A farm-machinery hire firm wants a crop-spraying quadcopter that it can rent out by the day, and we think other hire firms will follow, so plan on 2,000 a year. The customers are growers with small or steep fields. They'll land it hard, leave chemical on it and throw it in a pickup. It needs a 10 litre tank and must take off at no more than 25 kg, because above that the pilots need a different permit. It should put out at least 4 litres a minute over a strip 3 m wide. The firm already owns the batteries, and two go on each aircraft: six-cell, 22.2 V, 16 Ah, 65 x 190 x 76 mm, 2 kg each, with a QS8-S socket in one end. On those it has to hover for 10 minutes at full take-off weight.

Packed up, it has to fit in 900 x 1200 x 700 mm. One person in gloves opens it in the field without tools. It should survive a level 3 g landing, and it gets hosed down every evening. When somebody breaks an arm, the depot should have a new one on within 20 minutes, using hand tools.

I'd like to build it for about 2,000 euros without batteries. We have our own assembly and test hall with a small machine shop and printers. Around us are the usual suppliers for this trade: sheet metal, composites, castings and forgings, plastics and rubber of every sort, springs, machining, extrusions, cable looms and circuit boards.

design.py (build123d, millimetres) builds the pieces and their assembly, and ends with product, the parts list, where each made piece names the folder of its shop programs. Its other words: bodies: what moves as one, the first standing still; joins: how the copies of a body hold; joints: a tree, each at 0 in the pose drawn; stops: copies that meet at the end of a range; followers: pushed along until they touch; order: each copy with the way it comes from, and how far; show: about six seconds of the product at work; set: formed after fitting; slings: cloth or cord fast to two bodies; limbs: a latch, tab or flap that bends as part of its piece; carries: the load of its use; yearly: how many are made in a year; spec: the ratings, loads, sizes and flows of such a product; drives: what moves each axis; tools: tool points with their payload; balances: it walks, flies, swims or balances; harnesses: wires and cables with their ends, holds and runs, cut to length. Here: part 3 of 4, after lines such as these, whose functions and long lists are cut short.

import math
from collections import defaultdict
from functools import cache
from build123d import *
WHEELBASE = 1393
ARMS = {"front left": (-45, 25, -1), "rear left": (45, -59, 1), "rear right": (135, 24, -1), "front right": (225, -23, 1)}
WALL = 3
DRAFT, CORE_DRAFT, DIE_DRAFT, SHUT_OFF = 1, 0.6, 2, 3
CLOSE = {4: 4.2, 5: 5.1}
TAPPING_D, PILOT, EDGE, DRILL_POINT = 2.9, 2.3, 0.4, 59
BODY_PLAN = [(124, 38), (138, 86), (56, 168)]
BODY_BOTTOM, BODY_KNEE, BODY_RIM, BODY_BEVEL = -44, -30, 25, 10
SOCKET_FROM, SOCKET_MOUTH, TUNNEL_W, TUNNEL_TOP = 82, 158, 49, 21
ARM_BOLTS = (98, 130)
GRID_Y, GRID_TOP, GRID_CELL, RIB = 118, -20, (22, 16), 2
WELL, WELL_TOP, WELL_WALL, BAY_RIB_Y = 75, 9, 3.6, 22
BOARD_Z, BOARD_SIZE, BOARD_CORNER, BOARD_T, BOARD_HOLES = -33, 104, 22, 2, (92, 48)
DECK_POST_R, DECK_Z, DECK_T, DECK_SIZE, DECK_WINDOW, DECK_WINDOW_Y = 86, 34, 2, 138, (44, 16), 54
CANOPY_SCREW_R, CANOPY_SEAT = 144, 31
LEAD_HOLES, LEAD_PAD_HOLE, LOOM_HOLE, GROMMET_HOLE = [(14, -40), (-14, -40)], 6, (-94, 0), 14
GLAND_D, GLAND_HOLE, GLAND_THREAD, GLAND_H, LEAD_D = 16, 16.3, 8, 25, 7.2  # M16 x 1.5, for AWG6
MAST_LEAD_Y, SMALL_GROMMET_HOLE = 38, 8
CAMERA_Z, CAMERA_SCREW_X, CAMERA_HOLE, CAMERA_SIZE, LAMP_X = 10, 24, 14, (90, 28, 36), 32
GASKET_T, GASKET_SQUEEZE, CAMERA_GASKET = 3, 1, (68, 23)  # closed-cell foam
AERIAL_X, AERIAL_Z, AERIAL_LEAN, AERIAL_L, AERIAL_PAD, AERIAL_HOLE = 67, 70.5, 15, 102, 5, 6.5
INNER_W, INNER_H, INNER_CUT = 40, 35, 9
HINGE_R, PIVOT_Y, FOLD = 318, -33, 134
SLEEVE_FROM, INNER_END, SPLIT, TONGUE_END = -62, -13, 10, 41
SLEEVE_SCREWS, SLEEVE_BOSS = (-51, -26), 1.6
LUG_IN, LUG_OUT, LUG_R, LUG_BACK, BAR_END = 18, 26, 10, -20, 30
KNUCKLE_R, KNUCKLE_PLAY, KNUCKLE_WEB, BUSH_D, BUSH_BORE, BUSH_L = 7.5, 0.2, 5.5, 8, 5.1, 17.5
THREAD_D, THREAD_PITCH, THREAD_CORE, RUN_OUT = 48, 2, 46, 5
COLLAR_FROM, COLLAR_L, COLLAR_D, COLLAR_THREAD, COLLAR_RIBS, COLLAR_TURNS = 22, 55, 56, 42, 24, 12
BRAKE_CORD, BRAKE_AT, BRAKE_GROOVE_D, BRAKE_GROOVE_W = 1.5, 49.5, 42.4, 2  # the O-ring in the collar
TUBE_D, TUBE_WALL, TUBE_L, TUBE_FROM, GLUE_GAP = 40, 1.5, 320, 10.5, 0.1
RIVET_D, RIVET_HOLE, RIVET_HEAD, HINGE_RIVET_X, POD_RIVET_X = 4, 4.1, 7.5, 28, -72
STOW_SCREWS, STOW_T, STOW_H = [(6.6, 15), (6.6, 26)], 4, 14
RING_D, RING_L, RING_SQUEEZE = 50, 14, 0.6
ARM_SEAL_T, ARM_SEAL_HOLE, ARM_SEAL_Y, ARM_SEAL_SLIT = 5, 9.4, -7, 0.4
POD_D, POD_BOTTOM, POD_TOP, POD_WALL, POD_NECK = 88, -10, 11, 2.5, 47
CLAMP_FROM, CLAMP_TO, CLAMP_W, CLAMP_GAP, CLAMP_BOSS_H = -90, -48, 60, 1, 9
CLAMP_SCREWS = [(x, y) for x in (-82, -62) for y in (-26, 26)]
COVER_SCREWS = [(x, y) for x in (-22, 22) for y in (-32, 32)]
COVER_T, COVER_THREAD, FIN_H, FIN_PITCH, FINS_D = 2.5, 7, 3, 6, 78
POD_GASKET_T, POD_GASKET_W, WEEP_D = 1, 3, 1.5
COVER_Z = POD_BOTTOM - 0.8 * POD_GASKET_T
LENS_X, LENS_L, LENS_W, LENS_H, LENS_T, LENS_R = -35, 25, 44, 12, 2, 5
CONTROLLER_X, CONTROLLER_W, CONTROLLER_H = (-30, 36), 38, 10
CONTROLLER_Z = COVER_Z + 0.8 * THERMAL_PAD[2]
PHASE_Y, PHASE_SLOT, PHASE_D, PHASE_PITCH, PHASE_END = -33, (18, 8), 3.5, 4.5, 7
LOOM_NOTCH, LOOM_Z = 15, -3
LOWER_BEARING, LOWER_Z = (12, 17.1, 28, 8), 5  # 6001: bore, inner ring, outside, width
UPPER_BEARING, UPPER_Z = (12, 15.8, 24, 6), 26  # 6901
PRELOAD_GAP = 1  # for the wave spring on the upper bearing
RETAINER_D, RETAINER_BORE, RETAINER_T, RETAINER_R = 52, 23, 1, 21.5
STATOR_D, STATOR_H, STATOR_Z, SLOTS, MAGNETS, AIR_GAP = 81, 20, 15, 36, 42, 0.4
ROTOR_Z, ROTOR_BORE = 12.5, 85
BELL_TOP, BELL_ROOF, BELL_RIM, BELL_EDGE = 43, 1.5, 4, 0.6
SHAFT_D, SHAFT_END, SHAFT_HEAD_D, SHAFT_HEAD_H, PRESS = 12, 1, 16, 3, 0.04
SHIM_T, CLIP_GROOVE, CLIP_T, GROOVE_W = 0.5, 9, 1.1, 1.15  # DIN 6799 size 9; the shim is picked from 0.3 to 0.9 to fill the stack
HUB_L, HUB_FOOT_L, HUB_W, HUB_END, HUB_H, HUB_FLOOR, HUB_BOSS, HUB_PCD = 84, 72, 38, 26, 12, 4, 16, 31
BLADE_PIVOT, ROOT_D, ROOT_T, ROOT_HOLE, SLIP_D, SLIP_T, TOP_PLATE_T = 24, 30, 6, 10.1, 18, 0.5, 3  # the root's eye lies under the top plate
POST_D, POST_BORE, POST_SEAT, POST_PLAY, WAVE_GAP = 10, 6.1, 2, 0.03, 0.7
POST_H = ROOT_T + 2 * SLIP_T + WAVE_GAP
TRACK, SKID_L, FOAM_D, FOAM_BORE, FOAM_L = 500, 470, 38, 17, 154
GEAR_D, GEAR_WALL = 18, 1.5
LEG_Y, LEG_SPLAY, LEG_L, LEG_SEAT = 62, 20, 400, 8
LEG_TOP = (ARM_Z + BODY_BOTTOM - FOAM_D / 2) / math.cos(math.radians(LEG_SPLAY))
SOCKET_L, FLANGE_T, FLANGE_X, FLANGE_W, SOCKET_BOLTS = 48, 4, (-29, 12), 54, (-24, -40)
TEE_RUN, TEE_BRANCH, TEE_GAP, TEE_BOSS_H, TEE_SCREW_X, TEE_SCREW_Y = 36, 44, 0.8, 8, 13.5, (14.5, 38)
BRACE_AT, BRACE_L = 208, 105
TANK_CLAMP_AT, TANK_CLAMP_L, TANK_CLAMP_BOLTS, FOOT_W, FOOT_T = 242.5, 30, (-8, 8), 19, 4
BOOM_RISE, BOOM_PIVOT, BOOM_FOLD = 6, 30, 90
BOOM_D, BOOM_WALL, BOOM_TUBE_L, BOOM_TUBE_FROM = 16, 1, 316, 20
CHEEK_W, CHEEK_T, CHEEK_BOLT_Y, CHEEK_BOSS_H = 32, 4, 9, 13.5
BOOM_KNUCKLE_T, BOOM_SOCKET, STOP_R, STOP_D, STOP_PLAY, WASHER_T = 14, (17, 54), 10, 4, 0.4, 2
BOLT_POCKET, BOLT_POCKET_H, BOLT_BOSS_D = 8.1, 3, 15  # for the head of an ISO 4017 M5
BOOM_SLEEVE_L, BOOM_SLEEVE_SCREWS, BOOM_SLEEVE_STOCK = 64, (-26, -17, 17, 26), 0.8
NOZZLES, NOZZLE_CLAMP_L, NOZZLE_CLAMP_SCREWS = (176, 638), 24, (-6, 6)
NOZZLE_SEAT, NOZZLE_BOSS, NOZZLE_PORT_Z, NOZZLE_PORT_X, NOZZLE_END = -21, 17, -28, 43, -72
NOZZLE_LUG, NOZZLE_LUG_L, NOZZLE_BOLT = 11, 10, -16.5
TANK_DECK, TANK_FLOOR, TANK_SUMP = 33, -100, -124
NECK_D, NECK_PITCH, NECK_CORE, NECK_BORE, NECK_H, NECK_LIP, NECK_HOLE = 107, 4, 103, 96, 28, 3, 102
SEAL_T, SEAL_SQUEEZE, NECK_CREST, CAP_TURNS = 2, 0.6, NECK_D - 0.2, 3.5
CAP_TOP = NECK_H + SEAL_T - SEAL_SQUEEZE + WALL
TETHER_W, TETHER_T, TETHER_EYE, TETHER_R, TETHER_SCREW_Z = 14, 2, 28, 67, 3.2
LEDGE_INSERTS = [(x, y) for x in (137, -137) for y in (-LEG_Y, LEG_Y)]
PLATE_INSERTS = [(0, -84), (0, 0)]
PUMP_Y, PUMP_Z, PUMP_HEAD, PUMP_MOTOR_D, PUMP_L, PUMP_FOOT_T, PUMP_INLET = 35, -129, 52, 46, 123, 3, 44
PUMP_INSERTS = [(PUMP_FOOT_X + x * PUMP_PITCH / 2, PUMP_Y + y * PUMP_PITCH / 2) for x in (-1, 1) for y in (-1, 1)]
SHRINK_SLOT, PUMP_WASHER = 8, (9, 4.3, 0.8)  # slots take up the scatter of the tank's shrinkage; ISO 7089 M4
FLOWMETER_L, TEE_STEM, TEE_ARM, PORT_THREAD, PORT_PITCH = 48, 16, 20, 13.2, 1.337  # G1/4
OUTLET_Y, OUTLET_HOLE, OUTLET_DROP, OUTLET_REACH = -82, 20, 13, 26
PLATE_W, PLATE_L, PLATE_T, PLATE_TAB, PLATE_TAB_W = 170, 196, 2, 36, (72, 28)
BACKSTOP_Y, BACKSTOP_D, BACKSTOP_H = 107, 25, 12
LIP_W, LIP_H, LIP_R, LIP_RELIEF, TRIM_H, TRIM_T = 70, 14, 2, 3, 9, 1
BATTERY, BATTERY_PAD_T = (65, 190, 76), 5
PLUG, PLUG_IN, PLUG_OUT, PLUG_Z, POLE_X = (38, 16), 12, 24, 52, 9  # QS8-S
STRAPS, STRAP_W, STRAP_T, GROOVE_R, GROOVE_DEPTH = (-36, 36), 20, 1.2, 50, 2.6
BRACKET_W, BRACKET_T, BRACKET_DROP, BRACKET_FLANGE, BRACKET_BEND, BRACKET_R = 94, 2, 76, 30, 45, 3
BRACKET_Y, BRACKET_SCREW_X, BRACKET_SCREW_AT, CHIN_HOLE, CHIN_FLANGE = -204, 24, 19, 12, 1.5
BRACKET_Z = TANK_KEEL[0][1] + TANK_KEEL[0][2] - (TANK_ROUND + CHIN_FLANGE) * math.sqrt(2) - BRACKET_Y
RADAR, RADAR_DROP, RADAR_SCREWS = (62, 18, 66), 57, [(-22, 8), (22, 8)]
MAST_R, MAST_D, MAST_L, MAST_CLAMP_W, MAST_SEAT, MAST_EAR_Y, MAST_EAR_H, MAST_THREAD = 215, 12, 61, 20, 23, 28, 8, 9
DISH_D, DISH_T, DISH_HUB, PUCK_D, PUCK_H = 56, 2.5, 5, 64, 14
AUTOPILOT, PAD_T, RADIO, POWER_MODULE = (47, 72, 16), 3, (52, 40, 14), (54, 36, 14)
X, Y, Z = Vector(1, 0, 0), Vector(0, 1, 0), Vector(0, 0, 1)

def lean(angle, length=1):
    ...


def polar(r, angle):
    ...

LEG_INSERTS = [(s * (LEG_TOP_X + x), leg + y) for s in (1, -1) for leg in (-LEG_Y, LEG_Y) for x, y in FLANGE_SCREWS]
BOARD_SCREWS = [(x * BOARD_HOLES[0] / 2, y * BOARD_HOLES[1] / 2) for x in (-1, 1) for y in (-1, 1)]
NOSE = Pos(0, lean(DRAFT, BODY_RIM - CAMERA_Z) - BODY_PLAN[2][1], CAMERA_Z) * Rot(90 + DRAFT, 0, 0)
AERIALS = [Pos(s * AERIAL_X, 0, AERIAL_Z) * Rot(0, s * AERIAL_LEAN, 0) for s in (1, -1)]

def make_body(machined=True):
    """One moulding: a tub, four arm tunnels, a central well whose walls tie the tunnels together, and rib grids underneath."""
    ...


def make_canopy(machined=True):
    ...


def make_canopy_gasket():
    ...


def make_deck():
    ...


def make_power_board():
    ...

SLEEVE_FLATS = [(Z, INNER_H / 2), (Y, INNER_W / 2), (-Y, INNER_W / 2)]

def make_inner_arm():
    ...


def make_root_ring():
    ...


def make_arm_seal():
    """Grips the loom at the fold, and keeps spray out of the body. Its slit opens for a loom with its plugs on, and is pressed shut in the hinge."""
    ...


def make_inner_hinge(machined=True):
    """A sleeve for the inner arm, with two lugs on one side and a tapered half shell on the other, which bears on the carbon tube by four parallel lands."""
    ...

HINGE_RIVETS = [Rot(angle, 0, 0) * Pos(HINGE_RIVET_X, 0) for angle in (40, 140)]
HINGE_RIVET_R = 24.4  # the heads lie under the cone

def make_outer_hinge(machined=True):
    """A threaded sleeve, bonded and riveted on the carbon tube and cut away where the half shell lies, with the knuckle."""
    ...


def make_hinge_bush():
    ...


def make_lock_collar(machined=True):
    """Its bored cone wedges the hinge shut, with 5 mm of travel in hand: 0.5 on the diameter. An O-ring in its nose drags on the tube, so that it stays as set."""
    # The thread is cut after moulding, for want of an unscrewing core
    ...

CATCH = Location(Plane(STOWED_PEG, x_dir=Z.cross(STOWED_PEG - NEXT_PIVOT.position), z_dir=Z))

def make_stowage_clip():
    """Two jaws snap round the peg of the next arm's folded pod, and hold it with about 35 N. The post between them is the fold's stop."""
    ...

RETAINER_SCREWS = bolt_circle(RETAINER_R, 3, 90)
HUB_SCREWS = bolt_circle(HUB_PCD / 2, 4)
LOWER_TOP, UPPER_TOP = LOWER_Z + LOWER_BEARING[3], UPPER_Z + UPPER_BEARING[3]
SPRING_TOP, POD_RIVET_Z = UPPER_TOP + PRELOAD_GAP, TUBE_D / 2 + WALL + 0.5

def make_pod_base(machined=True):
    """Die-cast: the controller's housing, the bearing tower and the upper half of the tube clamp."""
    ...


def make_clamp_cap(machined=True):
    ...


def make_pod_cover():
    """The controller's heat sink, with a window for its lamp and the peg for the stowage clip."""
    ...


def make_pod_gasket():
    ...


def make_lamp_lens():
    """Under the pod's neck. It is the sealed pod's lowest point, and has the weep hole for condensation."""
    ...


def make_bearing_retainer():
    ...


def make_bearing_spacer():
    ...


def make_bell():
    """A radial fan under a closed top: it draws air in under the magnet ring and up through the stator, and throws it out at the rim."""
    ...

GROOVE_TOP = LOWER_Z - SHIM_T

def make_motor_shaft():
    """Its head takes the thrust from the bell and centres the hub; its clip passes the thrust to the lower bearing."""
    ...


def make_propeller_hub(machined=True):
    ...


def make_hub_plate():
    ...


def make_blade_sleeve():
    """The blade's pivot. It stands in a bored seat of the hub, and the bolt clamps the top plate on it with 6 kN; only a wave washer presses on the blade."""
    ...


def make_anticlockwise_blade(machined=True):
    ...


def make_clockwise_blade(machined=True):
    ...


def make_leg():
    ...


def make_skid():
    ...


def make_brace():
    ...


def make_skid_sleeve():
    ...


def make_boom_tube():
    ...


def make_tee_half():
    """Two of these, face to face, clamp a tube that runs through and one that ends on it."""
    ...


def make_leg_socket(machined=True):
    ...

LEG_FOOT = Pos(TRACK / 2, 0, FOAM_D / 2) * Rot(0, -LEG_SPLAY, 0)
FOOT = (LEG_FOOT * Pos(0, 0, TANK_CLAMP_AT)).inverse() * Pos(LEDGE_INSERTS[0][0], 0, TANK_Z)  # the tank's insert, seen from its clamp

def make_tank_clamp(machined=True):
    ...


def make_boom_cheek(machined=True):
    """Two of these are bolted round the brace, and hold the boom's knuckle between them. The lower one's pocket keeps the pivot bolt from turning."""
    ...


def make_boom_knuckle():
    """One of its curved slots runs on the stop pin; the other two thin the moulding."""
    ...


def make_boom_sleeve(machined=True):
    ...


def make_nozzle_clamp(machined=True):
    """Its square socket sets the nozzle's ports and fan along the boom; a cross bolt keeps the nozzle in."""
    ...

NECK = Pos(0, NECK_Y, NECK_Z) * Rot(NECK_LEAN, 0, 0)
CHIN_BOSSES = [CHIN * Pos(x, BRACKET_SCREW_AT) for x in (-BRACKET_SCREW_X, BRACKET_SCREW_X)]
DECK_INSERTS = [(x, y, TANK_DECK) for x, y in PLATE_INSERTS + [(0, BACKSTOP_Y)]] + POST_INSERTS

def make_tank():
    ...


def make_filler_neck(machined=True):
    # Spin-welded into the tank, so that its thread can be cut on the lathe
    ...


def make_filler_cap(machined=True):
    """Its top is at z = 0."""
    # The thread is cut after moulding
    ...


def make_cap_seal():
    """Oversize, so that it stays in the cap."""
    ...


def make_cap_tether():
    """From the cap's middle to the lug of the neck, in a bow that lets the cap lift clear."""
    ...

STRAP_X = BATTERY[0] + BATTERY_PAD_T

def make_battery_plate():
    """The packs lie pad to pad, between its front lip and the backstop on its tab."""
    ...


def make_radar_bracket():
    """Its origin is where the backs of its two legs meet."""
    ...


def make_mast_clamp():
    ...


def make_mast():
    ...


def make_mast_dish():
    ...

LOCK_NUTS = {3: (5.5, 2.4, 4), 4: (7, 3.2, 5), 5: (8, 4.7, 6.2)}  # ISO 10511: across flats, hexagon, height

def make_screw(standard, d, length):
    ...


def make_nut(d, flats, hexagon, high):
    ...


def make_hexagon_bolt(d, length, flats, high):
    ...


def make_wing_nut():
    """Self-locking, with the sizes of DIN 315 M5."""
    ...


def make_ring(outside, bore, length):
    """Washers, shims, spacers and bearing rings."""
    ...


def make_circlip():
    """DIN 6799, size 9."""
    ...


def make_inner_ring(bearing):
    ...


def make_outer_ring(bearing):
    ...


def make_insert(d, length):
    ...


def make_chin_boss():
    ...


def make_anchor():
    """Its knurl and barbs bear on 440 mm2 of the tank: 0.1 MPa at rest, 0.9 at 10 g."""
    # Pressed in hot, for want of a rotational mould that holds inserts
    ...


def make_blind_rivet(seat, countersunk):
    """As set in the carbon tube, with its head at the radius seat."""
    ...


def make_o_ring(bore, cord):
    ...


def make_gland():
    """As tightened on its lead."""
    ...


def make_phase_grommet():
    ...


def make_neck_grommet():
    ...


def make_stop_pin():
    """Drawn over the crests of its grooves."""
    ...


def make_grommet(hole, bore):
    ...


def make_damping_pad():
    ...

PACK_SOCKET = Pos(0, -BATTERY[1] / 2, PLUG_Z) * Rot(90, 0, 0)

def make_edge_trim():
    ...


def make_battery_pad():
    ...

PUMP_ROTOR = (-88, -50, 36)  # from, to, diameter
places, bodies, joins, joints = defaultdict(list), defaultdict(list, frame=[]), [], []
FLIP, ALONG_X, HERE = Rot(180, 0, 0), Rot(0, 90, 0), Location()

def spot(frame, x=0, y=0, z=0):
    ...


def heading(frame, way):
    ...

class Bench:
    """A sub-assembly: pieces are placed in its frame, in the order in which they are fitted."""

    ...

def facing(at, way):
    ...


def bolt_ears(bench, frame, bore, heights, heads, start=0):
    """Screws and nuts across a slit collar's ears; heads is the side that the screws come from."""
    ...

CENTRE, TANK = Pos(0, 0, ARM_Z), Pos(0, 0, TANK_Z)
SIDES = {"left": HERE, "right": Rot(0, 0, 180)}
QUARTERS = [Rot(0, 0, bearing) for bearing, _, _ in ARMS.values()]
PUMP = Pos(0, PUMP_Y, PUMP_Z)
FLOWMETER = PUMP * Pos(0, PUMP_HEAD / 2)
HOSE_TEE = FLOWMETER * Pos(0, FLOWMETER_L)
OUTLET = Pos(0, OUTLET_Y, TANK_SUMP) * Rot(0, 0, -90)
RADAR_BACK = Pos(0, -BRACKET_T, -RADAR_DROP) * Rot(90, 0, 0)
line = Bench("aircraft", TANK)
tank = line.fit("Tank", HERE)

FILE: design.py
line.fit("Tank anchor", *[Pos(p) for p in LEDGE_INSERTS], join=(tank, "press"))
line.fit("Filler neck", NECK, join=(tank, "weld"))
line.fit("Tank outlet", OUTLET, way=-Z, join=(tank, "weld"))
line.fit("Insert M4", *[Pos(at) for at in DECK_INSERTS], *[Pos(x, y, TANK_FLOOR) * FLIP for x, y in PUMP_INSERTS], join=(tank, "press"))
line.fit("Chin boss", *CHIN_BOSSES, join=(tank, "weld"))
line.fit("Pump", PUMP, way=-Z, travel=60)
line.also("Pump rotor", PUMP, body="pump rotor")
line.fit("Washer M4", *[Pos(x, y, TANK_FLOOR - PUMP_FOOT_T) * FLIP for x, y in PUMP_INSERTS])
line.fit("Screw M4x10", *[Pos(x, y, TANK_FLOOR - PUMP_FOOT_T - PUMP_WASHER[2]) * FLIP for x, y in PUMP_INSERTS])
line.fit("Flowmeter", FLOWMETER, way=Y)
line.fit("Hose tee", HOSE_TEE, way=Y)
plate = line.fit("Battery plate", Pos(0, 0, TANK_DECK))
line.fit("Edge trim", Pos(0, (PLATE_T - PLATE_L) / 2, TANK_DECK + LIP_H), join=(plate, "glue"))
line.fit("Button screw M4x8", *[Pos(x, y, TANK_DECK + PLATE_T) for x, y in PLATE_INSERTS])
line.fit("Backstop", Pos(0, BACKSTOP_Y, TANK_DECK + PLATE_T))
line.fit("Button screw M4x20", Pos(0, BACKSTOP_Y, TANK_DECK + PLATE_T + BACKSTOP_H))
radar = Bench("radar", TANK * Pos(0, BRACKET_Y, BRACKET_Z))
radar.fit("Radar bracket", HERE)
radar.fit("Radar", RADAR_BACK)
radar.also("Radar face", RADAR_BACK * Pos(0, 0, RADAR[1] - 1))
radar.fit("Button screw M3x8", *[RADAR_BACK * Pos(x, y, -BRACKET_T) * FLIP for x, y in RADAR_SCREWS])
line.take(radar, -Y - Z)
line.fit("Button screw M4x8", *[at * Pos(0, 0, BRACKET_T) for at in CHIN_BOSSES], travel=12)
joints.append({"name": "pump", "type": "hinge", "on": "frame", "moves": "pump rotor", "at": spot(TANK * PUMP, PUMP_ROTOR[1]), "axis": [1, 0, 0]})

# ---- Body
hull = Bench("hull", CENTRE)
body = hull.fit("Body", HERE)
hull.fit("Insert M4", *[Pos(x, y, BODY_BOTTOM) * FLIP for x, y in LEG_INSERTS], join=(body, "press"))
hull.fit("Insert M3", *[at * Pos(CANOPY_SCREW_R, 0, CANOPY_SEAT) for at in QUARTERS], join=(body, "press"))
hull.fit("Lead gland", *[Pos(x, y, BODY_BOTTOM) * FLIP for x, y in LEAD_HOLES])
hull.fit("Gland nut", *[Pos(x, y, BODY_BOTTOM + WALL) * Rot(0, 0, 30) for x, y in LEAD_HOLES])
MAST_GROMMET = QUARTERS[3] * Pos(sum(BODY_PLAN[1]) / math.sqrt(2) - lean(DRAFT, BODY_RIM), MAST_LEAD_Y) * Rot(0, DRAFT - 90, 0)
hull.fit("Mast grommet", MAST_GROMMET, way=-Z, join=(body, "snap"))
hull.fit("Camera", NOSE)
hull.also("Camera gasket", NOSE * Pos(0, 0, -GASKET_SQUEEZE))
hull.also("Headlamp", *[NOSE * Pos(x, 0, CAMERA_SIZE[2] - 3) for x in (-LAMP_X, LAMP_X)])
hull.fit("Button screw M3x8", *[NOSE * Pos(x, 0, -WALL) * FLIP for x in (-CAMERA_SCREW_X, CAMERA_SCREW_X)])

# ---- Arms: each is built and wired on the bench, from its pod inward, and then bolted into the body
HINGES = [CENTRE * turn * Pos(HINGE_R, 0) for turn in QUARTERS]
PODS = [CENTRE * turn * Pos(WHEELBASE / 2, 0) for turn in QUARTERS]
for arm, turn, hinge, axis in zip(ARMS, QUARTERS, HINGES, PODS):
    outer = Bench(f"{arm} arm", hinge, f"{arm} arm")
    knuckle = outer.fit("Outer hinge", HERE)
    outer.fit("Hinge bush", *[Pos(0, PIVOT_Y) * end * Pos(0, 0, KNUCKLE_PLAY - LUG_IN) for end in (HERE, FLIP)], way=-Z, join=(knuckle, "press"))
    tube = outer.fit("Carbon tube", HERE, way=X, travel=60, join=(knuckle, "glue"))
    outer.fit("Hinge rivet", *[at * Pos(0, 0, HINGE_RIVET_R) for at in HINGE_RIVETS], travel=12, join=(tube, "stake"))
    lock = Bench(f"{arm} collar", hinge * Pos(COLLAR_FROM, 0) * ALONG_X, f"{arm} collar")
    lock.fit("Collar O-ring", Pos(0, 0, BRAKE_AT), join=(lock.fit("Lock collar", HERE), "snap"))
    outer.take(lock, travel=TUBE_L)

    pod, spinning = Bench(f"{arm} pod", axis, f"{arm} arm"), f"{arm} rotor"
    base = pod.fit("Pod base", HERE, join=(tube, "clamp"))
    pod.fit("Phase grommet", Pos(0, PHASE_Y, POD_TOP - WALL), join=(base, "snap"))
    pod.fit("Bearing spring", Pos(0, 0, UPPER_TOP), way=-Z, travel=60)
    pod.fit("Upper bearing", Pos(0, 0, UPPER_Z), way=-Z, travel=60)
    rings = [pod.also("Upper bearing inner ring", Pos(0, 0, UPPER_Z), body=spinning)]
    pod.fit("Bearing spacer", Pos(0, 0, LOWER_TOP), way=-Z, travel=60, body=spinning)
    pod.fit("Lower bearing", Pos(0, 0, LOWER_Z), way=-Z, travel=40, join=(base, "press"))
    rings.append(pod.also("Lower bearing inner ring", Pos(0, 0, LOWER_Z), body=spinning))
    pod.fit("Stator", Pos(0, 0, STATOR_Z), join=(base, "glue"))
    rotor = Bench(f"{arm} bell", axis, spinning)
    bell = rotor.fit("Bell", Rot(0, 0, ARMS[arm][1] - ARMS[arm][0]) * Pos(0, 0, BELL_TOP))
    shaft = rotor.fit("Motor shaft", HERE, travel=50, join=(bell, "press"))
    rotor.fit("Magnet ring", Pos(0, 0, ROTOR_Z), way=-Z, travel=50, join=(bell, "glue"))
    joins += [[ring, shaft, "press"] for ring in rings]
    pod.take(rotor)
    pod.fit("Shim", Pos(0, 0, GROOVE_TOP), way=-Z, body=spinning)
    pod.fit("Circlip", Pos(0, 0, GROOVE_TOP - CLIP_T), way=-X, travel=16, body=spinning, join=(shaft, "snap"))
    pod.fit("Bearing retainer", Pos(0, 0, LOWER_Z - RETAINER_T), way=-Z)
    pod.fit("Button screw M3x6", *[Pos(x, y, LOWER_Z - RETAINER_T) * FLIP for x, y in RETAINER_SCREWS])
    controller = pod.fit("Speed controller", Pos(0, 0, CONTROLLER_Z), way=-Z, join=(base, "glue"))
    pod.fit("Neck grommet", HERE, way=-Z, join=(base, "press"))
    pod.fit("Thermal pad", Pos(sum(CONTROLLER_X) / 2, 0, CONTROLLER_Z) * FLIP, join=(controller, "glue"))
    pod.fit("Pod gasket", Pos(0, 0, POD_BOTTOM - POD_GASKET_T), way=-Z)
    cover = pod.fit("Pod cover", Pos(0, 0, COVER_Z), way=-Z)
    pod.fit("Lamp lens", Pos(LENS_X, 0, COVER_Z - COVER_T), way=-Z, join=(cover, "glue"))
    pod.fit("Button screw M3x8", *[Pos(x, y, COVER_Z - COVER_T) * FLIP for x, y in COVER_SCREWS])
    outer.take(pod, X)
    outer.frame = axis
    outer.fit("Pod rivet", Pos(POD_RIVET_X, 0, POD_RIVET_Z), travel=12, join=(tube, "stake"))
    outer.fit("Clamp cap", FLIP, join=(tube, "clamp"))
    outer.fit("Screw M4x16", *[FLIP * Pos(x, y, CLAMP_BOSS_H) for x, y in CLAMP_SCREWS])

    stub = Bench(f"{arm} inner arm", CENTRE * turn)
    tube = stub.fit("Inner arm", Pos(SOCKET_FROM, 0))
    stub.fit("Root ring", Location(Plane.YZ.offset(SOCKET_MOUTH - RING_SQUEEZE)), way=-Z, travel=100, join=(tube, "press"))
    sleeve = stub.fit("Inner hinge", Pos(HINGE_R, 0), way=X, travel=60)
    stub.fit("Button screw M3x8", *[facing(X * (HINGE_R + x) + way * (out + WALL + SLEEVE_BOSS), way) for way, out in SLEEVE_FLATS for x in SLEEVE_SCREWS])
    foot = Pos(HINGE_R, 0, -LUG_OUT - STOW_T)
    stub.fit("Stowage clip", foot * CATCH, way=-Z)
    stub.fit("Tapping screw 2.9x13", *[foot * Pos(at) * FLIP for at in STOW_SCREWS])
    stub.fit("Arm seal", Location(Plane.YZ.offset(HINGE_R + INNER_END)), travel=60, join=(sleeve, "press"))
    outer.take(stub, -X)
    outer.frame, outer.body = hinge, "frame"
    outer.fit("Screw M5x60", Pos(0, PIVOT_Y, LUG_OUT), travel=70)
    outer.fit("Lock nut M5", Pos(0, PIVOT_Y, -LUG_OUT) * FLIP)
    hull.take(outer, X, 90)
    hull.fit("Screw M4x50", *[turn * Pos(x, 0, TUNNEL_TOP) for x in ARM_BOLTS], travel=60)
    hull.fit("Lock nut M4", *[turn * Pos(x, 0, -TUNNEL_TOP) * FLIP for x in ARM_BOLTS])

# ---- Landing gear. The sockets are screwed to the upturned body; the legs go up through the tank's clamps into them, and all are clamped last.
LEGS = [Pos(0, y) for y in (-LEG_Y, LEG_Y)]
LEG_FRAMES = [turn * LEG_FOOT * at for turn in SIDES.values() for at in LEGS]
line.frame = hull.frame = HERE
sockets = [hull.fit("Leg socket", at * Pos(0, 0, LEG_TOP), way=-Z) for at in LEG_FRAMES]
hull.fit("Screw M4x10", *[CENTRE * Pos(x, y, BODY_BOTTOM - FLANGE_T) * FLIP for x, y in LEG_INSERTS], travel=100)
clamps, legs = [], []
for at in LEG_FRAMES:
    clamps.append(line.fit("Tank clamp", seat := at * Pos(0, 0, TANK_CLAMP_AT), way=X + Z))
    line.fit("Screw M5x12", seat * FOOT * Pos(0, 0, FOOT_T))

for side, turn in SIDES.items():
    gear = Bench(f"{side} gear", turn * LEG_FOOT)
    skid_tees = [at * Location(Plane.YZ) for at in LEGS]
    brace_tees = [at * Pos(0, 0, BRACE_AT) * Location(Plane.YZ) * Rot(0, 0, angle) for at, angle in zip(LEGS, (-90, 90))]
    skid = gear.fit("Skid", facing((0, -SKID_L / 2, 0), Y))
    inner = [gear.fit("Tee half", at * Rot(0, 180, 0)) for at in skid_tees]
    tubes = [gear.fit("Leg", at * Pos(0, 0, LEG_TOP - LEG_SEAT - LEG_L), way=X) for at in LEGS]
    inner += [gear.fit("Tee half", at * Rot(0, 180, 0)) for at in brace_tees]
    brace = gear.fit("Brace", Pos(0, -BRACE_L / 2, BRACE_AT) * Rot(0, LEG_SPLAY - BOOM_RISE, 0) * Rot(-90, 0, 0), way=Vector(polar(1, BOOM_RISE - LEG_SPLAY)))
    outer = [gear.fit("Tee half", at) for at in skid_tees + brace_tees]
    for halves, leg, rail in zip(zip(inner, outer), tubes * 2, (skid, skid, brace, brace)):
        joins += [[half, tube, "clamp"] for half in halves for tube in (leg, rail)]
    gear.fit("Tapping screw 2.9x16", *[at * Rot(0, back, 0) * Pos(TEE_SCREW_X, y, TEE_BOSS_H) for back in (0, 180) for at in skid_tees + brace_tees for y in TEE_SCREW_Y])
    for end in (Y, -Y):
        gear.fit("Skid plug", facing(end * SKID_L / 2, end), join=(skid, "press"))
        gear.fit("Skid sleeve", facing(end * (SKID_L / 2 - FOAM_L), end), travel=FOAM_L + 10, join=(skid, "press"))
    line.take(gear, -Z, 200)
    if not legs:
        hull.frame = gear.frame
        line.take(hull)
    legs += tubes
for at, clamp, socket, leg, outward in zip(LEG_FRAMES, clamps, sockets, legs, (-1, 1, -1, 1)):
    joins += [[clamp, leg, "clamp"], [socket, leg, "clamp"]]
    bolt_ears(line, at * Pos(0, 0, LEG_TOP), GEAR_D, SOCKET_BOLTS, outward, -LEG_SEAT)
    bolt_ears(line, at * Pos(0, 0, TANK_CLAMP_AT), GEAR_D, TANK_CLAMP_BOLTS, outward)

# ---- Boom
BRACE_MIDDLE = LEG_FOOT * Pos(0, 0, BRACE_AT) * Rot(0, LEG_SPLAY - BOOM_RISE, 0)
BOOMS = [turn * BRACE_MIDDLE * Pos(BOOM_PIVOT, 0) for turn in SIDES.values()]
for k, (side, fold) in enumerate(zip(SIDES, BOOMS)):
    outside, ears_up, ears_down = BOOM_KNUCKLE_T / 2 + CHEEK_T, Rot(0, -90, 0), ALONG_X
    boom = Bench(f"{side} boom", fold, f"{side} boom")
    knuckle = boom.fit("Boom knuckle", FLIP if k else HERE)
    for reach, nozzle, x in ((0, "Nozzle body", NOZZLES[0]), (BOOM_TUBE_L, "End nozzle body", NOZZLES[1])):
        tube = boom.fit("Boom tube", Pos(BOOM_TUBE_FROM + reach, 0) * ALONG_X, travel=50, join=None if reach else (knuckle, "glue"))
        boom.fit("Nozzle clamp", Pos(x, 0) * ears_up, way=-Z, travel=180, join=(tube, "clamp"))
        bolt_ears(boom, Pos(x, 0) * ears_up, BOOM_D, NOZZLE_CLAMP_SCREWS, 2 * k - 1)
        boom.fit(nozzle, Pos(x, 0), way=-Z)
        boom.also("Nozzle cap", Pos(x, 0, NOZZLE_END))
        boom.also("Hose nut", *[facing(Vector(x, 0, NOZZLE_PORT_Z) + way * (NOZZLE_PORT_X - 8), way) for way in ([-X] if reach else [-X, X])])
        for piece, way in (("Screw M3x25", Y * (2 * k - 1)), ("Lock nut M3", Y * (1 - 2 * k))):
            boom.fit(piece, facing(Vector(x, 0, NOZZLE_BOLT) + way * NOZZLE_BOSS / 2, way))
        if not reach:
            sleeve = boom.fit("Boom sleeve", joint := Pos(BOOM_TUBE_FROM + BOOM_TUBE_L, 0) * ears_down, travel=40)
        joins.append([sleeve, tube, "clamp"])
    bolt_ears(boom, joint, BOOM_D, BOOM_SLEEVE_SCREWS, 2 * k - 1)
    boom.fit("Boom plug", Pos(BOOM_TUBE_FROM + 2 * BOOM_TUBE_L, 0) * ALONG_X, join=(tube, "press"))
    line.frame = fold
    cheeks = [line.fit("Boom cheek", Pos(-BOOM_PIVOT, 0) * at, travel=14) for at in (HERE, FLIP)]
    line.fit("Screw M4x35", *[Pos(-BOOM_PIVOT, y, CHEEK_BOSS_H) for y in (-CHEEK_BOLT_Y, CHEEK_BOLT_Y)], travel=40)
    line.fit("Lock nut M4", *[Pos(-BOOM_PIVOT, y, -CHEEK_BOSS_H) * FLIP for y in (-CHEEK_BOLT_Y, CHEEK_BOLT_Y)])
    line.take(boom, X)
    pin = line.fit("Stop pin", Pos(-STOP_R, 0, -outside), join=(cheeks[0], "press"))
    line.fit("Hexagon bolt M5x35", Pos(0, 0, -outside) * FLIP, travel=40)
    line.fit("Washer M5", Pos(0, 0, outside + BOLT_POCKET_H))
    line.fit("Wing nut", Pos(0, 0, outside + BOLT_POCKET_H + WASHER_T) * Rot(0, 0, 90))
    joints.append({"name": f"{side} boom", "type": "hinge", "on": "frame", "moves": f"{side} boom", "at": spot(fold), "axis": heading(fold, -Z if k else Z),
                   "range": [0, BOOM_FOLD], "holds_by": [cheeks[0], knuckle]})

# ---- Power board, avionics, mast and canopy
line.frame = CENTRE
line.fit("Power board", Pos(0, 0, BOARD_Z), travel=80)
BOARD_FITTED = line.fit("Tapping screw 2.9x9.5", *[Pos(x, y, BOARD_Z + BOARD_T) for x, y in BOARD_SCREWS])
line.fit("Floor grommet", Pos(*LOOM_HOLE, BODY_BOTTOM), way=-Z, join=(body, "snap"))
line.fit("Radio", Pos(0, -GRID_Y, GRID_TOP), travel=60, join=(body, "glue"))
line.fit("Power module", Pos(0, GRID_Y, GRID_TOP), travel=60, join=(body, "glue"))
deck = line.fit("Deck", Pos(0, 0, DECK_Z))
line.fit("Tapping screw 2.9x9.5", *[at * Pos(DECK_POST_R, 0, DECK_Z + DECK_T) for at in QUARTERS])
pad = line.fit("Damping pad", Pos(0, 0, DECK_Z + DECK_T), join=(deck, "glue"))
AVIONICS_FITTED = line.fit("Flight controller", Pos(0, 0, DECK_Z + DECK_T + PAD_T), join=(pad, "glue"))

MAST = CENTRE * QUARTERS[3] * Pos(MAST_R, 0)
DISH_Z = MAST_SEAT + MAST_L + DISH_HUB
mast = Bench("mast", MAST)
mast.fit("Mast clamp", HERE, join=("Inner arm-4", "clamp"))
mast.fit("Mast", Pos(0, 0, MAST_SEAT))
dish = mast.fit("Mast dish", Pos(0, 0, DISH_Z))
mast.fit("Countersunk screw M4x12", Pos(0, 0, INNER_H / 2 + 0.12) * FLIP, Pos(0, 0, DISH_Z - 0.12))
mast.fit("Satellite receiver", Pos(0, 0, DISH_Z), join=(dish, "glue"))
line.take(mast)
line.frame = MAST
line.fit("Mast clamp", FLIP, join=("Inner arm-4", "clamp"))
line.fit("Tapping screw 2.9x16", *[half * Pos(0, MAST_EAR_Y, MAST_EAR_H) for half in (HERE, FLIP)])

line.frame = CENTRE
line.fit("Canopy gasket", Pos(0, 0, BODY_RIM), join=(body, "glue"))
hood = Bench("canopy", CENTRE)
hood.fit("Canopy", HERE)
hood.fit("Aerial", *AERIALS)
hood.fit("Aerial nut", *[at * Pos(0, 0, -AERIAL_PAD) * FLIP for at in AERIALS])
line.take(hood)
line.fit("Button screw M3x8", *[at * Pos(CANOPY_SCREW_R, 0, CANOPY_SEAT + 2) for at in QUARTERS])

# ---- Propellers, and the joints of each arm
BLADE_Z = HUB_H + SLIP_T + ROOT_T / 2
BLADE_SWING, BLADES_STOWED = (-120, 140), 80
for k, ((arm, (bearing, blades, hand)), hinge, axis) in enumerate(zip(ARMS.items(), HINGES, PODS), 1):
    line.frame, line.body = axis * Rot(0, 0, blades - bearing) * Pos(0, 0, BELL_TOP), f"{arm} rotor"
    pivots = [Rot(0, 0, angle) * Pos(BLADE_PIVOT, 0, BLADE_Z) for angle in (0, 180)]
    stowed = {f"{arm} collar": 360 * COLLAR_TURNS, f"{arm} rotor": (90 + bearing - blades) % 360, f"{arm} blade 1": BLADES_STOWED, f"{arm} blade 2": -BLADES_STOWED}
    # The collar leaves its thread after six turns, is slid the rest of the way by hand, and stays on the tube
    joints += [{"name": f"{arm} fold", "type": "hinge", "on": "frame", "moves": f"{arm} arm", "at": spot(hinge, 0, PIVOT_Y), "axis": [0, 0, -1], "range": [0, FOLD],
                "after": stowed, "holds_by": [f"Lock collar-{k}", f"Inner hinge-{k}"]},
               {"name": f"{arm} collar", "type": "screw", "on": f"{arm} arm", "moves": f"{arm} collar", "at": spot(hinge, TONGUE_END), "axis": heading(hinge, X),
                "pitch": THREAD_PITCH, "range": [0, 360 * COLLAR_TURNS], "comes_out": True},
               {"name": f"{arm} rotor", "type": "hinge", "on": f"{arm} arm", "moves": f"{arm} rotor", "at": spot(axis, z=UPPER_Z), "axis": [0, 0, 1]}]
    line.fit("Propeller hub", HERE)
    line.fit("Screw M4x10", *[Pos(x, y, HUB_FLOOR) for x, y in HUB_SCREWS])
    for n, at in enumerate(pivots, 1):
        line.fit("Blade sleeve", at * Pos(0, 0, HUB_H + POST_H - BLADE_Z) * FLIP, way=-Z)
        line.fit("Slip washer", at * Pos(0, 0, -ROOT_T / 2 - SLIP_T))
        blade = line.fit("Anticlockwise blade" if hand > 0 else "Clockwise blade", at, body=f"{arm} blade {n}")
        washer = line.fit("Slip washer", at * Pos(0, 0, ROOT_T / 2))
        line.fit("Blade spring", at * Pos(0, 0, ROOT_T / 2 + SLIP_T))
        joints.append({"name": f"{arm} blade {n}", "type": "hinge", "on": f"{arm} rotor", "moves": f"{arm} blade {n}", "at": spot(line.frame * at), "axis": [0, 0, 1],
                       "range": sorted(hand * end for end in BLADE_SWING), "holds_by": [washer, blade]})
    line.fit("Hub plate", Pos(0, 0, HUB_H + POST_H))
    line.fit("Blade bolt", *[at * Pos(0, 0, HUB_H + POST_H + TOP_PLATE_T - BLADE_Z) for at in pivots])

# ---- Cap and batteries
line.frame, line.body = TANK, "frame"
lid = Bench("cap", TANK * NECK * Pos(0, 0, CAP_TOP), "filler cap")
cap = lid.fit("Filler cap", HERE)
lid.fit("Cap seal", Pos(0, 0, -WALL - SEAL_T), way=-Z, join=(cap, "press"))
lid.fit("Cap tether", HERE, body="frame")
lid.fit("Vent", HERE)
lid.fit("Vent nut", Pos(0, 0, -WALL) * FLIP)
line.take(lid, travel=30)
joints.append({"name": "filler cap", "type": "screw", "on": "frame", "moves": "filler cap", "at": spot(TANK * NECK, z=NECK_H - NECK_LIP), "axis": heading(NECK, Z),
               "pitch": NECK_PITCH, "range": [0, 360 * CAP_TURNS], "comes_out": True})
line.fit("Tapping screw 2.9x9.5", NECK * facing((0, -TETHER_R - TETHER_T, TETHER_SCREW_Z), -Y))
PACKS = [Pos(side * (STRAP_X - BATTERY[0] / 2), 0, TANK_DECK + PLATE_T + BATTERY_PAD_T) for side in (1, -1)]
for side, at in zip(SIDES, PACKS):
    pack = Bench(f"{side} pack", TANK * at)
    flank = SIDES[side] * Pos(-BATTERY[0] / 2, 0, BATTERY[2] / 2) * Rot(0, -90, 0)
    pack.fit("Battery pad", FLIP, flank, join=(pack.fit("Battery", HERE), "glue"))
    line.steps += [{"group": pack.name, "steps": pack.steps}, {"put": ["@" + pack.name], "path": [[0, 0, BACKSTOP_H + 4], [0, 260, 0]]}]
line.steps.append({"put": [line.place("Battery strap", Pos(0, y, TANK_DECK)) for y in STRAPS], "in_place": "threaded"})
joins += [[f"Battery strap-{strap}", f"Battery-{pack}", "tie"] for strap in (1, 2) for pack in (1, 2)]
for k, at in enumerate(PACKS, 1):
    line.fit("Battery plug", at * PACK_SOCKET, travel=PLUG_IN + 3, join=(f"Battery-{k}", "press"))

# ======== Wiring and hoses
# VBAT, 44.4 V; 66 A in hover at 25 kg, 94 A at the motors' rated torque, 254 A for seconds: two 6S packs -> AWG6 leads, clamped in glands -> power board.
#   Each pack has one polarised QS8-S plug (110 A, 300 A peak), and the series link is fixed between the two plugs. They are the only isolator.
#   The leading contact of whichever goes in last charges the capacitors through 5.6 ohms, with 9 A at most.
#   Flight packs have no cut-out, which would drop the aircraft: the flight controller lands on low voltage, and the charger balances the cells.
#   The motors' rail has no fuse yet, so nothing breaks a short circuit in it; each controller limits only its own current.
#   A slow fuse is still to go in the link between the packs. It has to outlast full thrust, because it would drop the aircraft if it blew.
#   Each motor, 16 A in hover, 23 A rated and 63 A for seconds: XT60 J2 to J5 -> AWG12 pair in its arm -> 80 A controller -> three phase leads. No brake, no encoder.
#   Pump, 1.4 A: 4 A fuse -> XT30 J12 -> lower loom -> its own controller.
#   Avionics, 0.4 A: 2 A fuse -> XT30 J11 -> power module.
# 5V, 2.2 A: power module -> flight controller -> radio and camera, satellite receiver, radar, flowmeter.
# Throttles M1 to M4: flight controller -> J10 -> J6 to J9 -> arm looms. The pilot stops the motors by radio.
def end(copy, by, frame, at, out, row=None, **words):
    return {"on": copy, "by": by, "at": spot(frame, *at), "out": heading(frame, out)} | ({"row": heading(frame, row)} if row else {}) | words


def on_board(ref, **words):
    return {"board": "Power board-1", "ref": ref} | words


def autopilot_port(pins, out, along, **words):
    across = Z.cross(out)
    at = Vector(out.X * AUTOPILOT[0] / 2, out.Y * AUTOPILOT[1] / 2, DECK_Z + DECK_T + PAD_T + 9) + across * along
    return end("Flight controller-1", f"JST GH {pins}", CENTRE, at, out, across, **words)


def through(frame, *points):
    return [spot(frame, *point) for point in points]


def fork(frame, at, along):
    return {"at": spot(frame, *at), "along": heading(frame, along)}


def cores(kind, d, start, finish, *nets):
    colours = ("red", "black", "white", "yellow", "green", "blue")
    return {"kind": kind, "d": d, "from": start, "to": finish, "cores": [[net, str(k), str(k), colour, amps] for k, ((net, amps), colour) in enumerate(zip(nets, colours), 1)]}


def link(name, after, a, b, length, way=(), cover=None, **content):
    """A harness of one run, from end a to end b."""
    return {"name": name, "after": after, "ends": {"a": a, "b": b}, "runs": [{"via": ["a", length, *way, "b"]} | ({"cover": cover} if cover else {})]} | content


def hose(name, after, a, b, d, length, way=()):
    return link(name, after, a, b, length, way, cables=[{"kind": "clear PU hose", "d": d, "from": "a", "to": "b"}])


CAN = [("5V", 0.3), ("CANH", 0.05), ("CANL", 0.05), ("GND", 0.3)]  # the pin order of DroneCAN's JST GH socket
harnesses = []
for k, (arm, turn, hinge, axis) in enumerate(zip(ARMS, QUARTERS, HINGES, PODS), 1):
    controller, level = f"Speed controller-{k}", CONTROLLER_Z + CONTROLLER_H / 2
    slack = [(45 + 28 * n, *polar(12, 180 + 90 * n)) for n in range(10)]  # coiled in the carbon tube, for the fold
    harnesses += [
        {"name": f"{arm} arm loom", "after": controller,
         "ends": {"power": on_board(f"J{1 + k}", after=BOARD_FITTED), "throttle": on_board(f"J{5 + k}", after=BOARD_FITTED),
                  "esc": end(controller, "lead", axis, (CONTROLLER_X[0], 0, level + 1), -X, Y)},
         "holds": {"y": fork(CENTRE * turn, (WELL - 1, -7, 7), X), "seal": {"by": f"Arm seal-{k}"} | fork(hinge, (INNER_END + ARM_SEAL_T / 2, ARM_SEAL_Y, 0), X),
                   "neck": {"by": f"Neck grommet-{k}"} | fork(axis, (CLAMP_TO + WALL / 2, 0, LOOM_Z), X)},
         "runs": [["power", 52, "y"], ["throttle", 42, "y"],
                  {"via": ["y", 236, *through(CENTRE * turn, *[(x, -9, 0) for x in ARM_BOLTS]), "seal", 405, *through(hinge, *slack), "neck", 16.6, "esc"], "cover": "braid"}],
         "wires": [["VBAT", "power.2", "esc.1", "AWG12 silicone red", 16], ["GND", "power.1", "esc.2", "AWG12 silicone black", 16],
                   [f"M{k}", "throttle.1", "esc.3", "AWG26 silicone white", 0.01], ["GND", "throttle.2", "esc.4", "AWG26 silicone black", 0.01]]},
        link(f"{arm} phase leads", controller, end(f"Stator-{k}", "lead", axis, (0, PHASE_Y, PHASE_END), -Z, X, pitch=PHASE_PITCH),
             end(controller, "solder", axis, (0, -CONTROLLER_W / 2, level - 1), -Y, X, pitch=PHASE_PITCH), 21,
             wires=[[f"{phase}{k}", f"a.{n}", f"b.{n}", f"AWG14 silicone {colour}", 24] for n, (phase, colour) in enumerate(zip("UVW", ("blue", "yellow", "orange")), 1)])]

RADIO_TOP, MODULE = CENTRE * Pos(0, -GRID_Y, GRID_TOP + RADIO[2]), CENTRE * Pos(0, GRID_Y, GRID_TOP)
harnesses += [
    link("Throttle lead", BOARD_FITTED, on_board("J10"), autopilot_port(5, Y, 10, after=AVIONICS_FITTED), 88, through(CENTRE, (-10, DECK_WINDOW_Y, DECK_Z)),
         wires=[[net, f"a.{n}", f"b.{n}", f"AWG26 silicone {colour}", 0.01]
                for n, (net, colour) in enumerate(zip(("M3", "M4", "M1", "M2", "GND"), ("green", "blue", "white", "yellow", "black")), 1)]),
    link("Power module feed", "Power module-1", on_board("J11"), end("Power module-1", "lead", MODULE, (11, -POWER_MODULE[1] / 2, 10), -Y, X), 95,
         through(CENTRE, (11, WELL - 8, WELL_TOP + 10)),
         wires=[["VAUX", "a.2", "b.1", "AWG20 silicone red", 0.4], ["GND", "a.1", "b.2", "AWG20 silicone black", 0.4]]),
    link("5 V lead", AVIONICS_FITTED, end("Power module-1", "lead", MODULE, (10, -8, POWER_MODULE[2]), Z, X), autopilot_port(8, Y, -10), 108, through(CENTRE, (10, 76, 44)),
         wires=[[net, f"a.{n}", f"b.{n}", f"AWG26 silicone {colour}", amps]
                for n, (net, colour, amps) in enumerate(3 * [("5V", "red", 0.75)] + [("SDA", "white", 0.01), ("SCL", "yellow", 0.01)] + 3 * [("GND", "black", 0.75)], 1)]),
    link("Radio lead", AVIONICS_FITTED, autopilot_port(7, -Y, 8), end("Radio-1", "JST GH 7", RADIO_TOP, (4, 10, 0), Z, X, keyed="label"), 102, through(CENTRE, (7, -76, 44)),
         wires=[[net, f"a.{n}", f"b.{n}", f"AWG26 silicone {colour}", amps]
                for n, (net, colour, amps) in enumerate(2 * [("5V", "red", 0.6)] + [("SBUS", "white", 0.01), ("TX>RX", "yellow", 0.01), ("RX>TX", "green", 0.01)] + 2 * [("GND", "black", 0.6)], 1)]),
    link("Camera lead", "Radio-1", end("Camera-1", "lead", CENTRE * NOSE, (0, 0, 0), -Z, X), end("Radio-1", "JST GH 4", RADIO_TOP, (0, -8, 0), Z, X), 50,
         wires=[[net, f"a.{n}", f"b.{n}", f"AWG26 silicone {colour}", amps]
                for n, (net, colour, amps) in enumerate([("5V", "red", 0.8), ("GND", "black", 0.8), ("VIDEO", "yellow", 0.02), ("LAMPS", "white", 0.01)], 1)], cover="twisted"),
    {"name": "Satellite lead", "after": "Canopy gasket-1",
     "ends": {"a": end("Satellite receiver-1", "lead", MAST, (0, 1.5 - PUCK_D / 2, DISH_Z + 1.5), (-Y - Z).normalized(), X), "b": autopilot_port(4, -Y, -10, fitted_in_place=True)},
     "holds": {"tie": {"tie": "Inner arm-4"} | fork(MAST, (-22, 6, INNER_H / 2 + 1.8), (Y - X).normalized()),
               "grommet": {"by": "Mast grommet-1"} | fork(CENTRE * MAST_GROMMET, (0, 0, WALL / 2), Z)},
     "runs": [["a", 96, spot(MAST, -4, -32, 52), "tie", 58, spot(MAST, -36, 27, 14), "grommet", 155, *through(CENTRE, (-40, -100, 20), (-12, -72, 44)), "b"]],
     "cables": [cores("4x0.08 cable", 3, "a", "b", *CAN)]}]
for k, (side, at) in enumerate(zip((1, -1), AERIALS), 1):
    harnesses.append({"name": f"Aerial lead {k}", "after": "Canopy gasket-1",
                      "ends": {"a": end(f"Aerial-{k}", "U.FL", CENTRE * at, (0, 0, -11), -Z, exit=[0, 1, 0]), "b": end("Radio-1", "U.FL", RADIO_TOP, (20 * side, 10, 0), Z, exit=[0, 1, 0])},
                      "holds": {"tape": {"by": "tape", "on": "Deck-1"} | fork(CENTRE, (34 * side, -52, DECK_Z + DECK_T + 0.7), -Y)},
                      "runs": [["a", 145, *through(CENTRE, (56 * side, 34, 48), (38 * side, 24, 56)), "tape", 78, "b"]],
                      "cables": [{"kind": "coax", "d": 1.13, "from": "a", "to": "b"}]})

# The lower loom leaves through the floor and runs down the front of the right front leg. Radar, pump and flowmeter each have a sealed plug of their own kind.
# The pump's M12 and the flowmeter's M8 socket are pinned to IEC 60947-5-2: 1 supply, 3 return, 4 signal.
LOOM_LEG = SIDES["right"] * LEG_FOOT * Pos(0, LEG_Y + GEAR_D / 2 + 4)
LOOM_TIES = (350, 290, 160)
RADAR_SIDE = TANK * Pos(0, BRACKET_Y, BRACKET_Z) * RADAR_BACK * Pos(-RADAR[0] / 2, -14, RADAR[1] / 2)
RADAR_PLUG = [-112, -150, 112]
harnesses.append(link("Radar lead", "Radar-1", end("Radar-1", "lead", RADAR_SIDE, (0, 0, 0), -X, Y),
                      {"by": "M8 4", "at": RADAR_PLUG, "out": [0, -1, 0], "mates": "Lower loom.radar"}, 105, cables=[cores("4x0.08 cable", 3, "a", "b", *CAN)]))
harnesses.append({
    "name": "Lower loom", "after": BOARD_FITTED,
    "ends": {name: autopilot_port(pins, -X, along, after=AVIONICS_FITTED) for name, pins, along in (("can", 4, 12), ("pwm", 2, 0), ("pulse", 3, -12))}
    | {"power": on_board("J12"), "radar": {"by": "M8 4", "at": RADAR_PLUG, "out": [0, 1, 0], "mates": "Radar lead.b"},
       "pump": end("Pump-1", "M12 4", TANK * PUMP, (PUMP_HEAD / 2 - PUMP_L, 0, 0), -X, Y), "meter": end("Flowmeter-1", "M8 3", TANK * FLOWMETER, (-16, FLOWMETER_L / 2, -8), -X, Y)},
    "holds": {"deck": fork(CENTRE, (-DECK_WINDOW_Y - 4, 0, 26), (-X - Z).normalized()), "bay": fork(CENTRE, (LOOM_HOLE[0], 0, -18), -Z),
              "grommet": {"by": "Floor grommet-1"} | fork(CENTRE, (*LOOM_HOLE, BODY_BOTTOM + WALL / 2), -Z), "belly": fork(HERE, (-160, -70, 125), X)}
    | {f"tie{n}": {"tie": "Leg-4"} | fork(LOOM_LEG, (0, 0, at), -Z) for n, at in enumerate(LOOM_TIES, 1)},
    "runs": [["can", 44, "deck"], ["pwm", 42, "deck"], ["pulse", 45, "deck"], ["deck", 65, spot(CENTRE, -WELL - 6, -3, WELL_TOP + 5), "bay"],
             ["power", 100, spot(CENTRE, 8 - WELL, 8, WELL_TOP + 8), "bay"],
             {"via": ["bay", 25, "grommet", 125, "tie1", 60.5, "tie2", 132, spot(LOOM_LEG, 0, 5, 225), "tie3", 64, "belly"], "cover": "braid"},
             ["belly", 80, "radar"], ["belly", 125, "pump"], ["belly", 230, [-128, 20, 92], [-95, 80, 100], "meter"]],
    "cables": [cores("4x0.08 cable", 3, "can", "radar", *CAN)],
    "wires": [["VPUMP", "power.2", "pump.1", "AWG20 silicone red", 1.4], ["GND", "power.1", "pump.3", "AWG20 silicone black", 1.4],
              ["PUMP", "pwm.1", "pump.4", "AWG26 silicone white", 0.01], ["GND", "pwm.2", "pump.2", "AWG26 silicone black", 0.01],
              ["5V", "pulse.1", "meter.1", "AWG26 silicone red", 0.02], ["GND", "pulse.2", "meter.3", "AWG26 silicone black", 0.02],
              ["FLOW", "pulse.3", "meter.4", "AWG26 silicone yellow", 0.01]]})


def pack_plug(k):
    back = TANK * PACKS[k - 1] * PACK_SOCKET * Pos(0, 0, PLUG_OUT)
    return end(f"Battery-{k}", "QS8", back, (0, 0, 0), Z, -X, drawn=f"Battery plug-{k}", amps=110, mm2=16, pitch=2 * POLE_X, fitted_in_place=True,
               keyed="polarised housing; either plug suits either pack")


LEAD_WAYS = [through(TANK, (26 * side, -90, 126), (44 * side, -138, 122)) for side in (1, -1)]
harnesses += [
    {"name": "Battery loom", "after": BOARD_FITTED,
     "ends": {"plus": on_board("J1", out=[0, 0, -1]), "minus": on_board("J13", out=[0, 0, -1]), "left": pack_plug(1), "right": pack_plug(2)},
     "holds": {f"gland{k}": {"by": f"Lead gland-{k}"} | fork(CENTRE, (*hole, BODY_BOTTOM - GLAND_H + 4), -Z) for k, hole in enumerate(LEAD_HOLES, 1)},
     "runs": [["plus", 34, "gland1", 185, *LEAD_WAYS[0], "left"], ["left", 110, "right"], ["minus", 34, "gland2", 185, *LEAD_WAYS[1], "right"]],
     "wires": [["VBAT", "plus.1", "left.1", "AWG6 silicone red", 66], ["MID", "left.2", "right.1", "AWG6 silicone red", 66], ["GND", "minus.1", "right.2", "AWG6 silicone black", 66]]},
    hose("Suction hose", "Hose tee-1", end("Tank outlet-1", "fitting", TANK * OUTLET, (0, OUTLET_REACH, -OUTLET_DROP), Y),
         end("Pump-1", "fitting", TANK * PUMP, (PUMP_INLET, 0, -8), X), 12, 220)]
for k, (side, way, fold) in enumerate(zip(SIDES, (X, -X), BOOMS)):
    ports = [end(f"Hose nut-{3 * k + n}", "fitting", fold, Vector(x, 0, NOZZLE_PORT_Z) + out * NOZZLE_PORT_X, out)
             for n, (x, out) in enumerate(((NOZZLES[0], -X), (NOZZLES[0], X), (NOZZLES[1], -X)), 1)]
    harnesses += [hose(f"{side} feed hose", f"Wing nut-{k + 1}", end("Hose tee-1", "fitting", TANK * HOSE_TEE, Y * TEE_STEM + way * TEE_ARM, way), ports[0], 8, 385,
                       [[125 * way.X, 70, 130], [190 * way.X, 8, 182]]),
                  hose(f"{side} boom hose", f"Wing nut-{k + 1}", *ports[1:], 8, 376.5)]


if __name__ == "__main__":
    assembly = Compound(children=[
        *[at * make_body() for at in places["Body"]],  # Body
        *[at * make_canopy() for at in places["Canopy"]],  # Canopy
        *[at * make_canopy_gasket() for at in places["Canopy gasket"]],  # Canopy gasket
        *[at * make_deck() for at in places["Deck"]],  # Deck
        *[at * make_power_board() for at in places["Power board"]],  # Power board
        *[at * make_damping_pad() for at in places["Damping pad"]],  # Damping pad
        *[at * make_inner_arm() for at in places["Inner arm"]],  # Inner arm
        *[at * make_root_ring() for at in places["Root ring"]],  # Root ring
        *[at * make_arm_seal() for at in places["Arm seal"]],  # Arm seal
        *[at * make_inner_hinge() for at in places["Inner hinge"]],  # Inner hinge
        *[at * make_outer_hinge() for at in places["Outer hinge"]],  # Outer hinge
        *[at * make_hinge_bush() for at in places["Hinge bush"]],  # Hinge bush
        *[at * make_lock_collar() for at in places["Lock collar"]],  # Lock collar
        *[at * make_stowage_clip() for at in places["Stowage clip"]],  # Stowage clip
        *[at * make_pod_base() for at in places["Pod base"]],  # Pod base
        *[at * make_clamp_cap() for at in places["Clamp cap"]],  # Clamp cap
        *[at * make_pod_cover() for at in places["Pod cover"]],  # Pod cover
        *[at * make_pod_gasket() for at in places["Pod gasket"]],  # Pod gasket
        *[at * make_lamp_lens() for at in places["Lamp lens"]],  # Lamp lens
        *[at * make_bearing_retainer() for at in places["Bearing retainer"]],  # Bearing retainer
        *[at * make_bearing_spacer() for at in places["Bearing spacer"]],  # Bearing spacer
        *[at * make_bell() for at in places["Bell"]],  # Bell
        *[at * make_motor_shaft() for at in places["Motor shaft"]],  # Motor shaft
        *[at * make_propeller_hub() for at in places["Propeller hub"]],  # Propeller hub
        *[at * make_hub_plate() for at in places["Hub plate"]],  # Hub plate
        *[at * make_blade_sleeve() for at in places["Blade sleeve"]],  # Blade sleeve
        *[at * make_anticlockwise_blade() for at in places["Anticlockwise blade"]],  # Anticlockwise blade
        *[at * make_clockwise_blade() for at in places["Clockwise blade"]],  # Clockwise blade
        *[at * make_leg() for at in places["Leg"]],  # Leg
        *[at * make_skid() for at in places["Skid"]],  # Skid
        *[at * make_brace() for at in places["Brace"]],  # Brace
        *[at * make_skid_sleeve() for at in places["Skid sleeve"]],  # Skid sleeve
        *[at * make_tee_half() for at in places["Tee half"]],  # Tee half
        *[at * make_leg_socket() for at in places["Leg socket"]],  # Leg socket
        *[at * make_tank_clamp() for at in places["Tank clamp"]],  # Tank clamp
        *[at * make_boom_tube() for at in places["Boom tube"]],  # Boom tube
        *[at * make_boom_cheek() for at in places["Boom cheek"]],  # Boom cheek
        *[at * make_boom_knuckle() for at in places["Boom knuckle"]],  # Boom knuckle
        *[at * make_boom_sleeve() for at in places["Boom sleeve"]],  # Boom sleeve
        *[at * make_nozzle_clamp() for at in places["Nozzle clamp"]],  # Nozzle clamp
        *[at * make_tank() for at in places["Tank"]],  # Tank
        *[at * make_filler_neck() for at in places["Filler neck"]],  # Filler neck
        *[at * make_filler_cap() for at in places["Filler cap"]],  # Filler cap
        *[at * make_cap_seal() for at in places["Cap seal"]],  # Cap seal
        *[at * make_cap_tether() for at in places["Cap tether"]],  # Cap tether
        *[at * make_battery_plate() for at in places["Battery plate"]],  # Battery plate
        *[at * make_battery_pad() for at in places["Battery pad"]],  # Battery pad
        *[at * make_radar_bracket() for at in places["Radar bracket"]],  # Radar bracket
        *[at * make_mast_clamp() for at in places["Mast clamp"]],  # Mast clamp
        *[at * make_mast() for at in places["Mast"]],  # Mast
        *[at * make_mast_dish() for at in places["Mast dish"]],  # Mast dish
        *[at * make_screw("ISO4762", 3, 16) for at in places["Screw M3x16"]],  # Screw M3x16
        *[at * make_screw("ISO4762", 3, 25) for at in places["Screw M3x25"]],  # Screw M3x25
        *[at * make_screw("ISO4762", 4, 10) for at in places["Screw M4x10"]],  # Screw M4x10
        *[at * make_screw("ISO4762", 4, 16) for at in places["Screw M4x16"]],  # Screw M4x16
        *[at * make_screw("ISO4762", 4, 35) for at in places["Screw M4x35"]],  # Screw M4x35
        *[at * make_screw("ISO4762", 4, 50) for at in places["Screw M4x50"]],  # Screw M4x50
        *[at * make_screw("ISO4762", 5, 12) for at in places["Screw M5x12"]],  # Screw M5x12
        *[at * make_hexagon_bolt(5, 35, 8, 3.5) for at in places["Hexagon bolt M5x35"]],  # Hexagon bolt M5x35

        *[at * make_screw("ISO4762", 5, 60) for at in places["Screw M5x60"]],  # Screw M5x60
        *[at * make_screw("ISO7380", 3, 6) for at in places["Button screw M3x6"]],  # Button screw M3x6
        *[at * make_screw("ISO7380", 3, 8) for at in places["Button screw M3x8"]],  # Button screw M3x8
        *[at * make_screw("ISO7380", 4, 8) for at in places["Button screw M4x8"]],  # Button screw M4x8
        *[at * make_screw("ISO7380", 4, 20) for at in places["Button screw M4x20"]],  # Button screw M4x20
        *[at * make_screw("ISO10642", 4, 12) for at in places["Countersunk screw M4x12"]],  # Countersunk screw M4x12
        *[at * make_screw("TAPPING", TAPPING_D, 9.5) for at in places["Tapping screw 2.9x9.5"]],  # Tapping screw 2.9x9.5
        *[at * make_screw("TAPPING", TAPPING_D, 13) for at in places["Tapping screw 2.9x13"]],  # Tapping screw 2.9x13
        *[at * make_screw("TAPPING", TAPPING_D, 16) for at in places["Tapping screw 2.9x16"]],  # Tapping screw 2.9x16
        *[at * make_nut(3, *LOCK_NUTS[3]) for at in places["Lock nut M3"]],  # Lock nut M3
        *[at * make_nut(4, *LOCK_NUTS[4]) for at in places["Lock nut M4"]],  # Lock nut M4
        *[at * make_nut(5, *LOCK_NUTS[5]) for at in places["Lock nut M5"]],  # Lock nut M5
        *[at * make_insert(3, 5) for at in places["Insert M3"]],  # Insert M3
        *[at * make_insert(4, 6) for at in places["Insert M4"]],  # Insert M4
        *[at * make_anchor() for at in places["Tank anchor"]],  # Tank anchor
        *[at * make_blind_rivet(HINGE_RIVET_R, True) for at in places["Hinge rivet"]],  # Hinge rivet
        *[at * make_blind_rivet(POD_RIVET_Z, False) for at in places["Pod rivet"]],  # Pod rivet
        *[at * make_o_ring(TUBE_D, BRAKE_CORD) for at in places["Collar O-ring"]],  # Collar O-ring
        *[at * make_wing_nut() for at in places["Wing nut"]],  # Wing nut
        *[at * make_nut(6, 10, 3.2, 3.2) for at in places["Aerial nut"]],  # Aerial nut
        *[at * make_ring(*PUMP_WASHER) for at in places["Washer M4"]],  # Washer M4
        *[at * make_ring(15, 5.3, WASHER_T) for at in places["Washer M5"]],  # Washer M5
        *[at * make_screw("ISO4762", 6, 22) for at in places["Blade bolt"]],  # Blade bolt
        *[at * make_ring(SLIP_D, 10.5, WAVE_GAP) for at in places["Blade spring"]],  # Blade spring
        *[at * make_ring(23.6, 19.6, PRELOAD_GAP) for at in places["Bearing spring"]],  # Bearing spring
        *[at * make_stop_pin() for at in places["Stop pin"]],  # Stop pin
        *[at * make_circlip() for at in places["Circlip"]],  # Circlip
        *[at * make_ring(17, SHAFT_D + 0.1, SHIM_T) for at in places["Shim"]],  # Shim
        *[at * make_outer_ring(UPPER_BEARING) for at in places["Upper bearing"]],  # Upper bearing
        *[at * make_inner_ring(UPPER_BEARING) for at in places["Upper bearing inner ring"]],  # Upper bearing inner ring
        *[at * make_outer_ring(LOWER_BEARING) for at in places["Lower bearing"]],  # Lower bearing
        *[at * make_inner_ring(LOWER_BEARING) for at in places["Lower bearing inner ring"]],  # Lower bearing inner ring
        *[at * make_chin_boss() for at in places["Chin boss"]],  # Chin boss
        *[at * make_grommet(GROMMET_HOLE, 6) for at in places["Floor grommet"]],  # Floor grommet
        *[at * make_grommet(SMALL_GROMMET_HOLE, 3) for at in places["Mast grommet"]],  # Mast grommet
        *[at * make_phase_grommet() for at in places["Phase grommet"]],  # Phase grommet
        *[at * make_neck_grommet() for at in places["Neck grommet"]],  # Neck grommet
        *[at * make_gland() for at in places["Lead gland"]],  # Lead gland
        *[at * make_nut(GLAND_D, 20, 4, 4) for at in places["Gland nut"]],  # Gland nut
        *[at * make_ring(BACKSTOP_D, CLOSE[4], BACKSTOP_H) for at in places["Backstop"]],  # Backstop
        *[at * make_edge_trim() for at in places["Edge trim"]],  # Edge trim
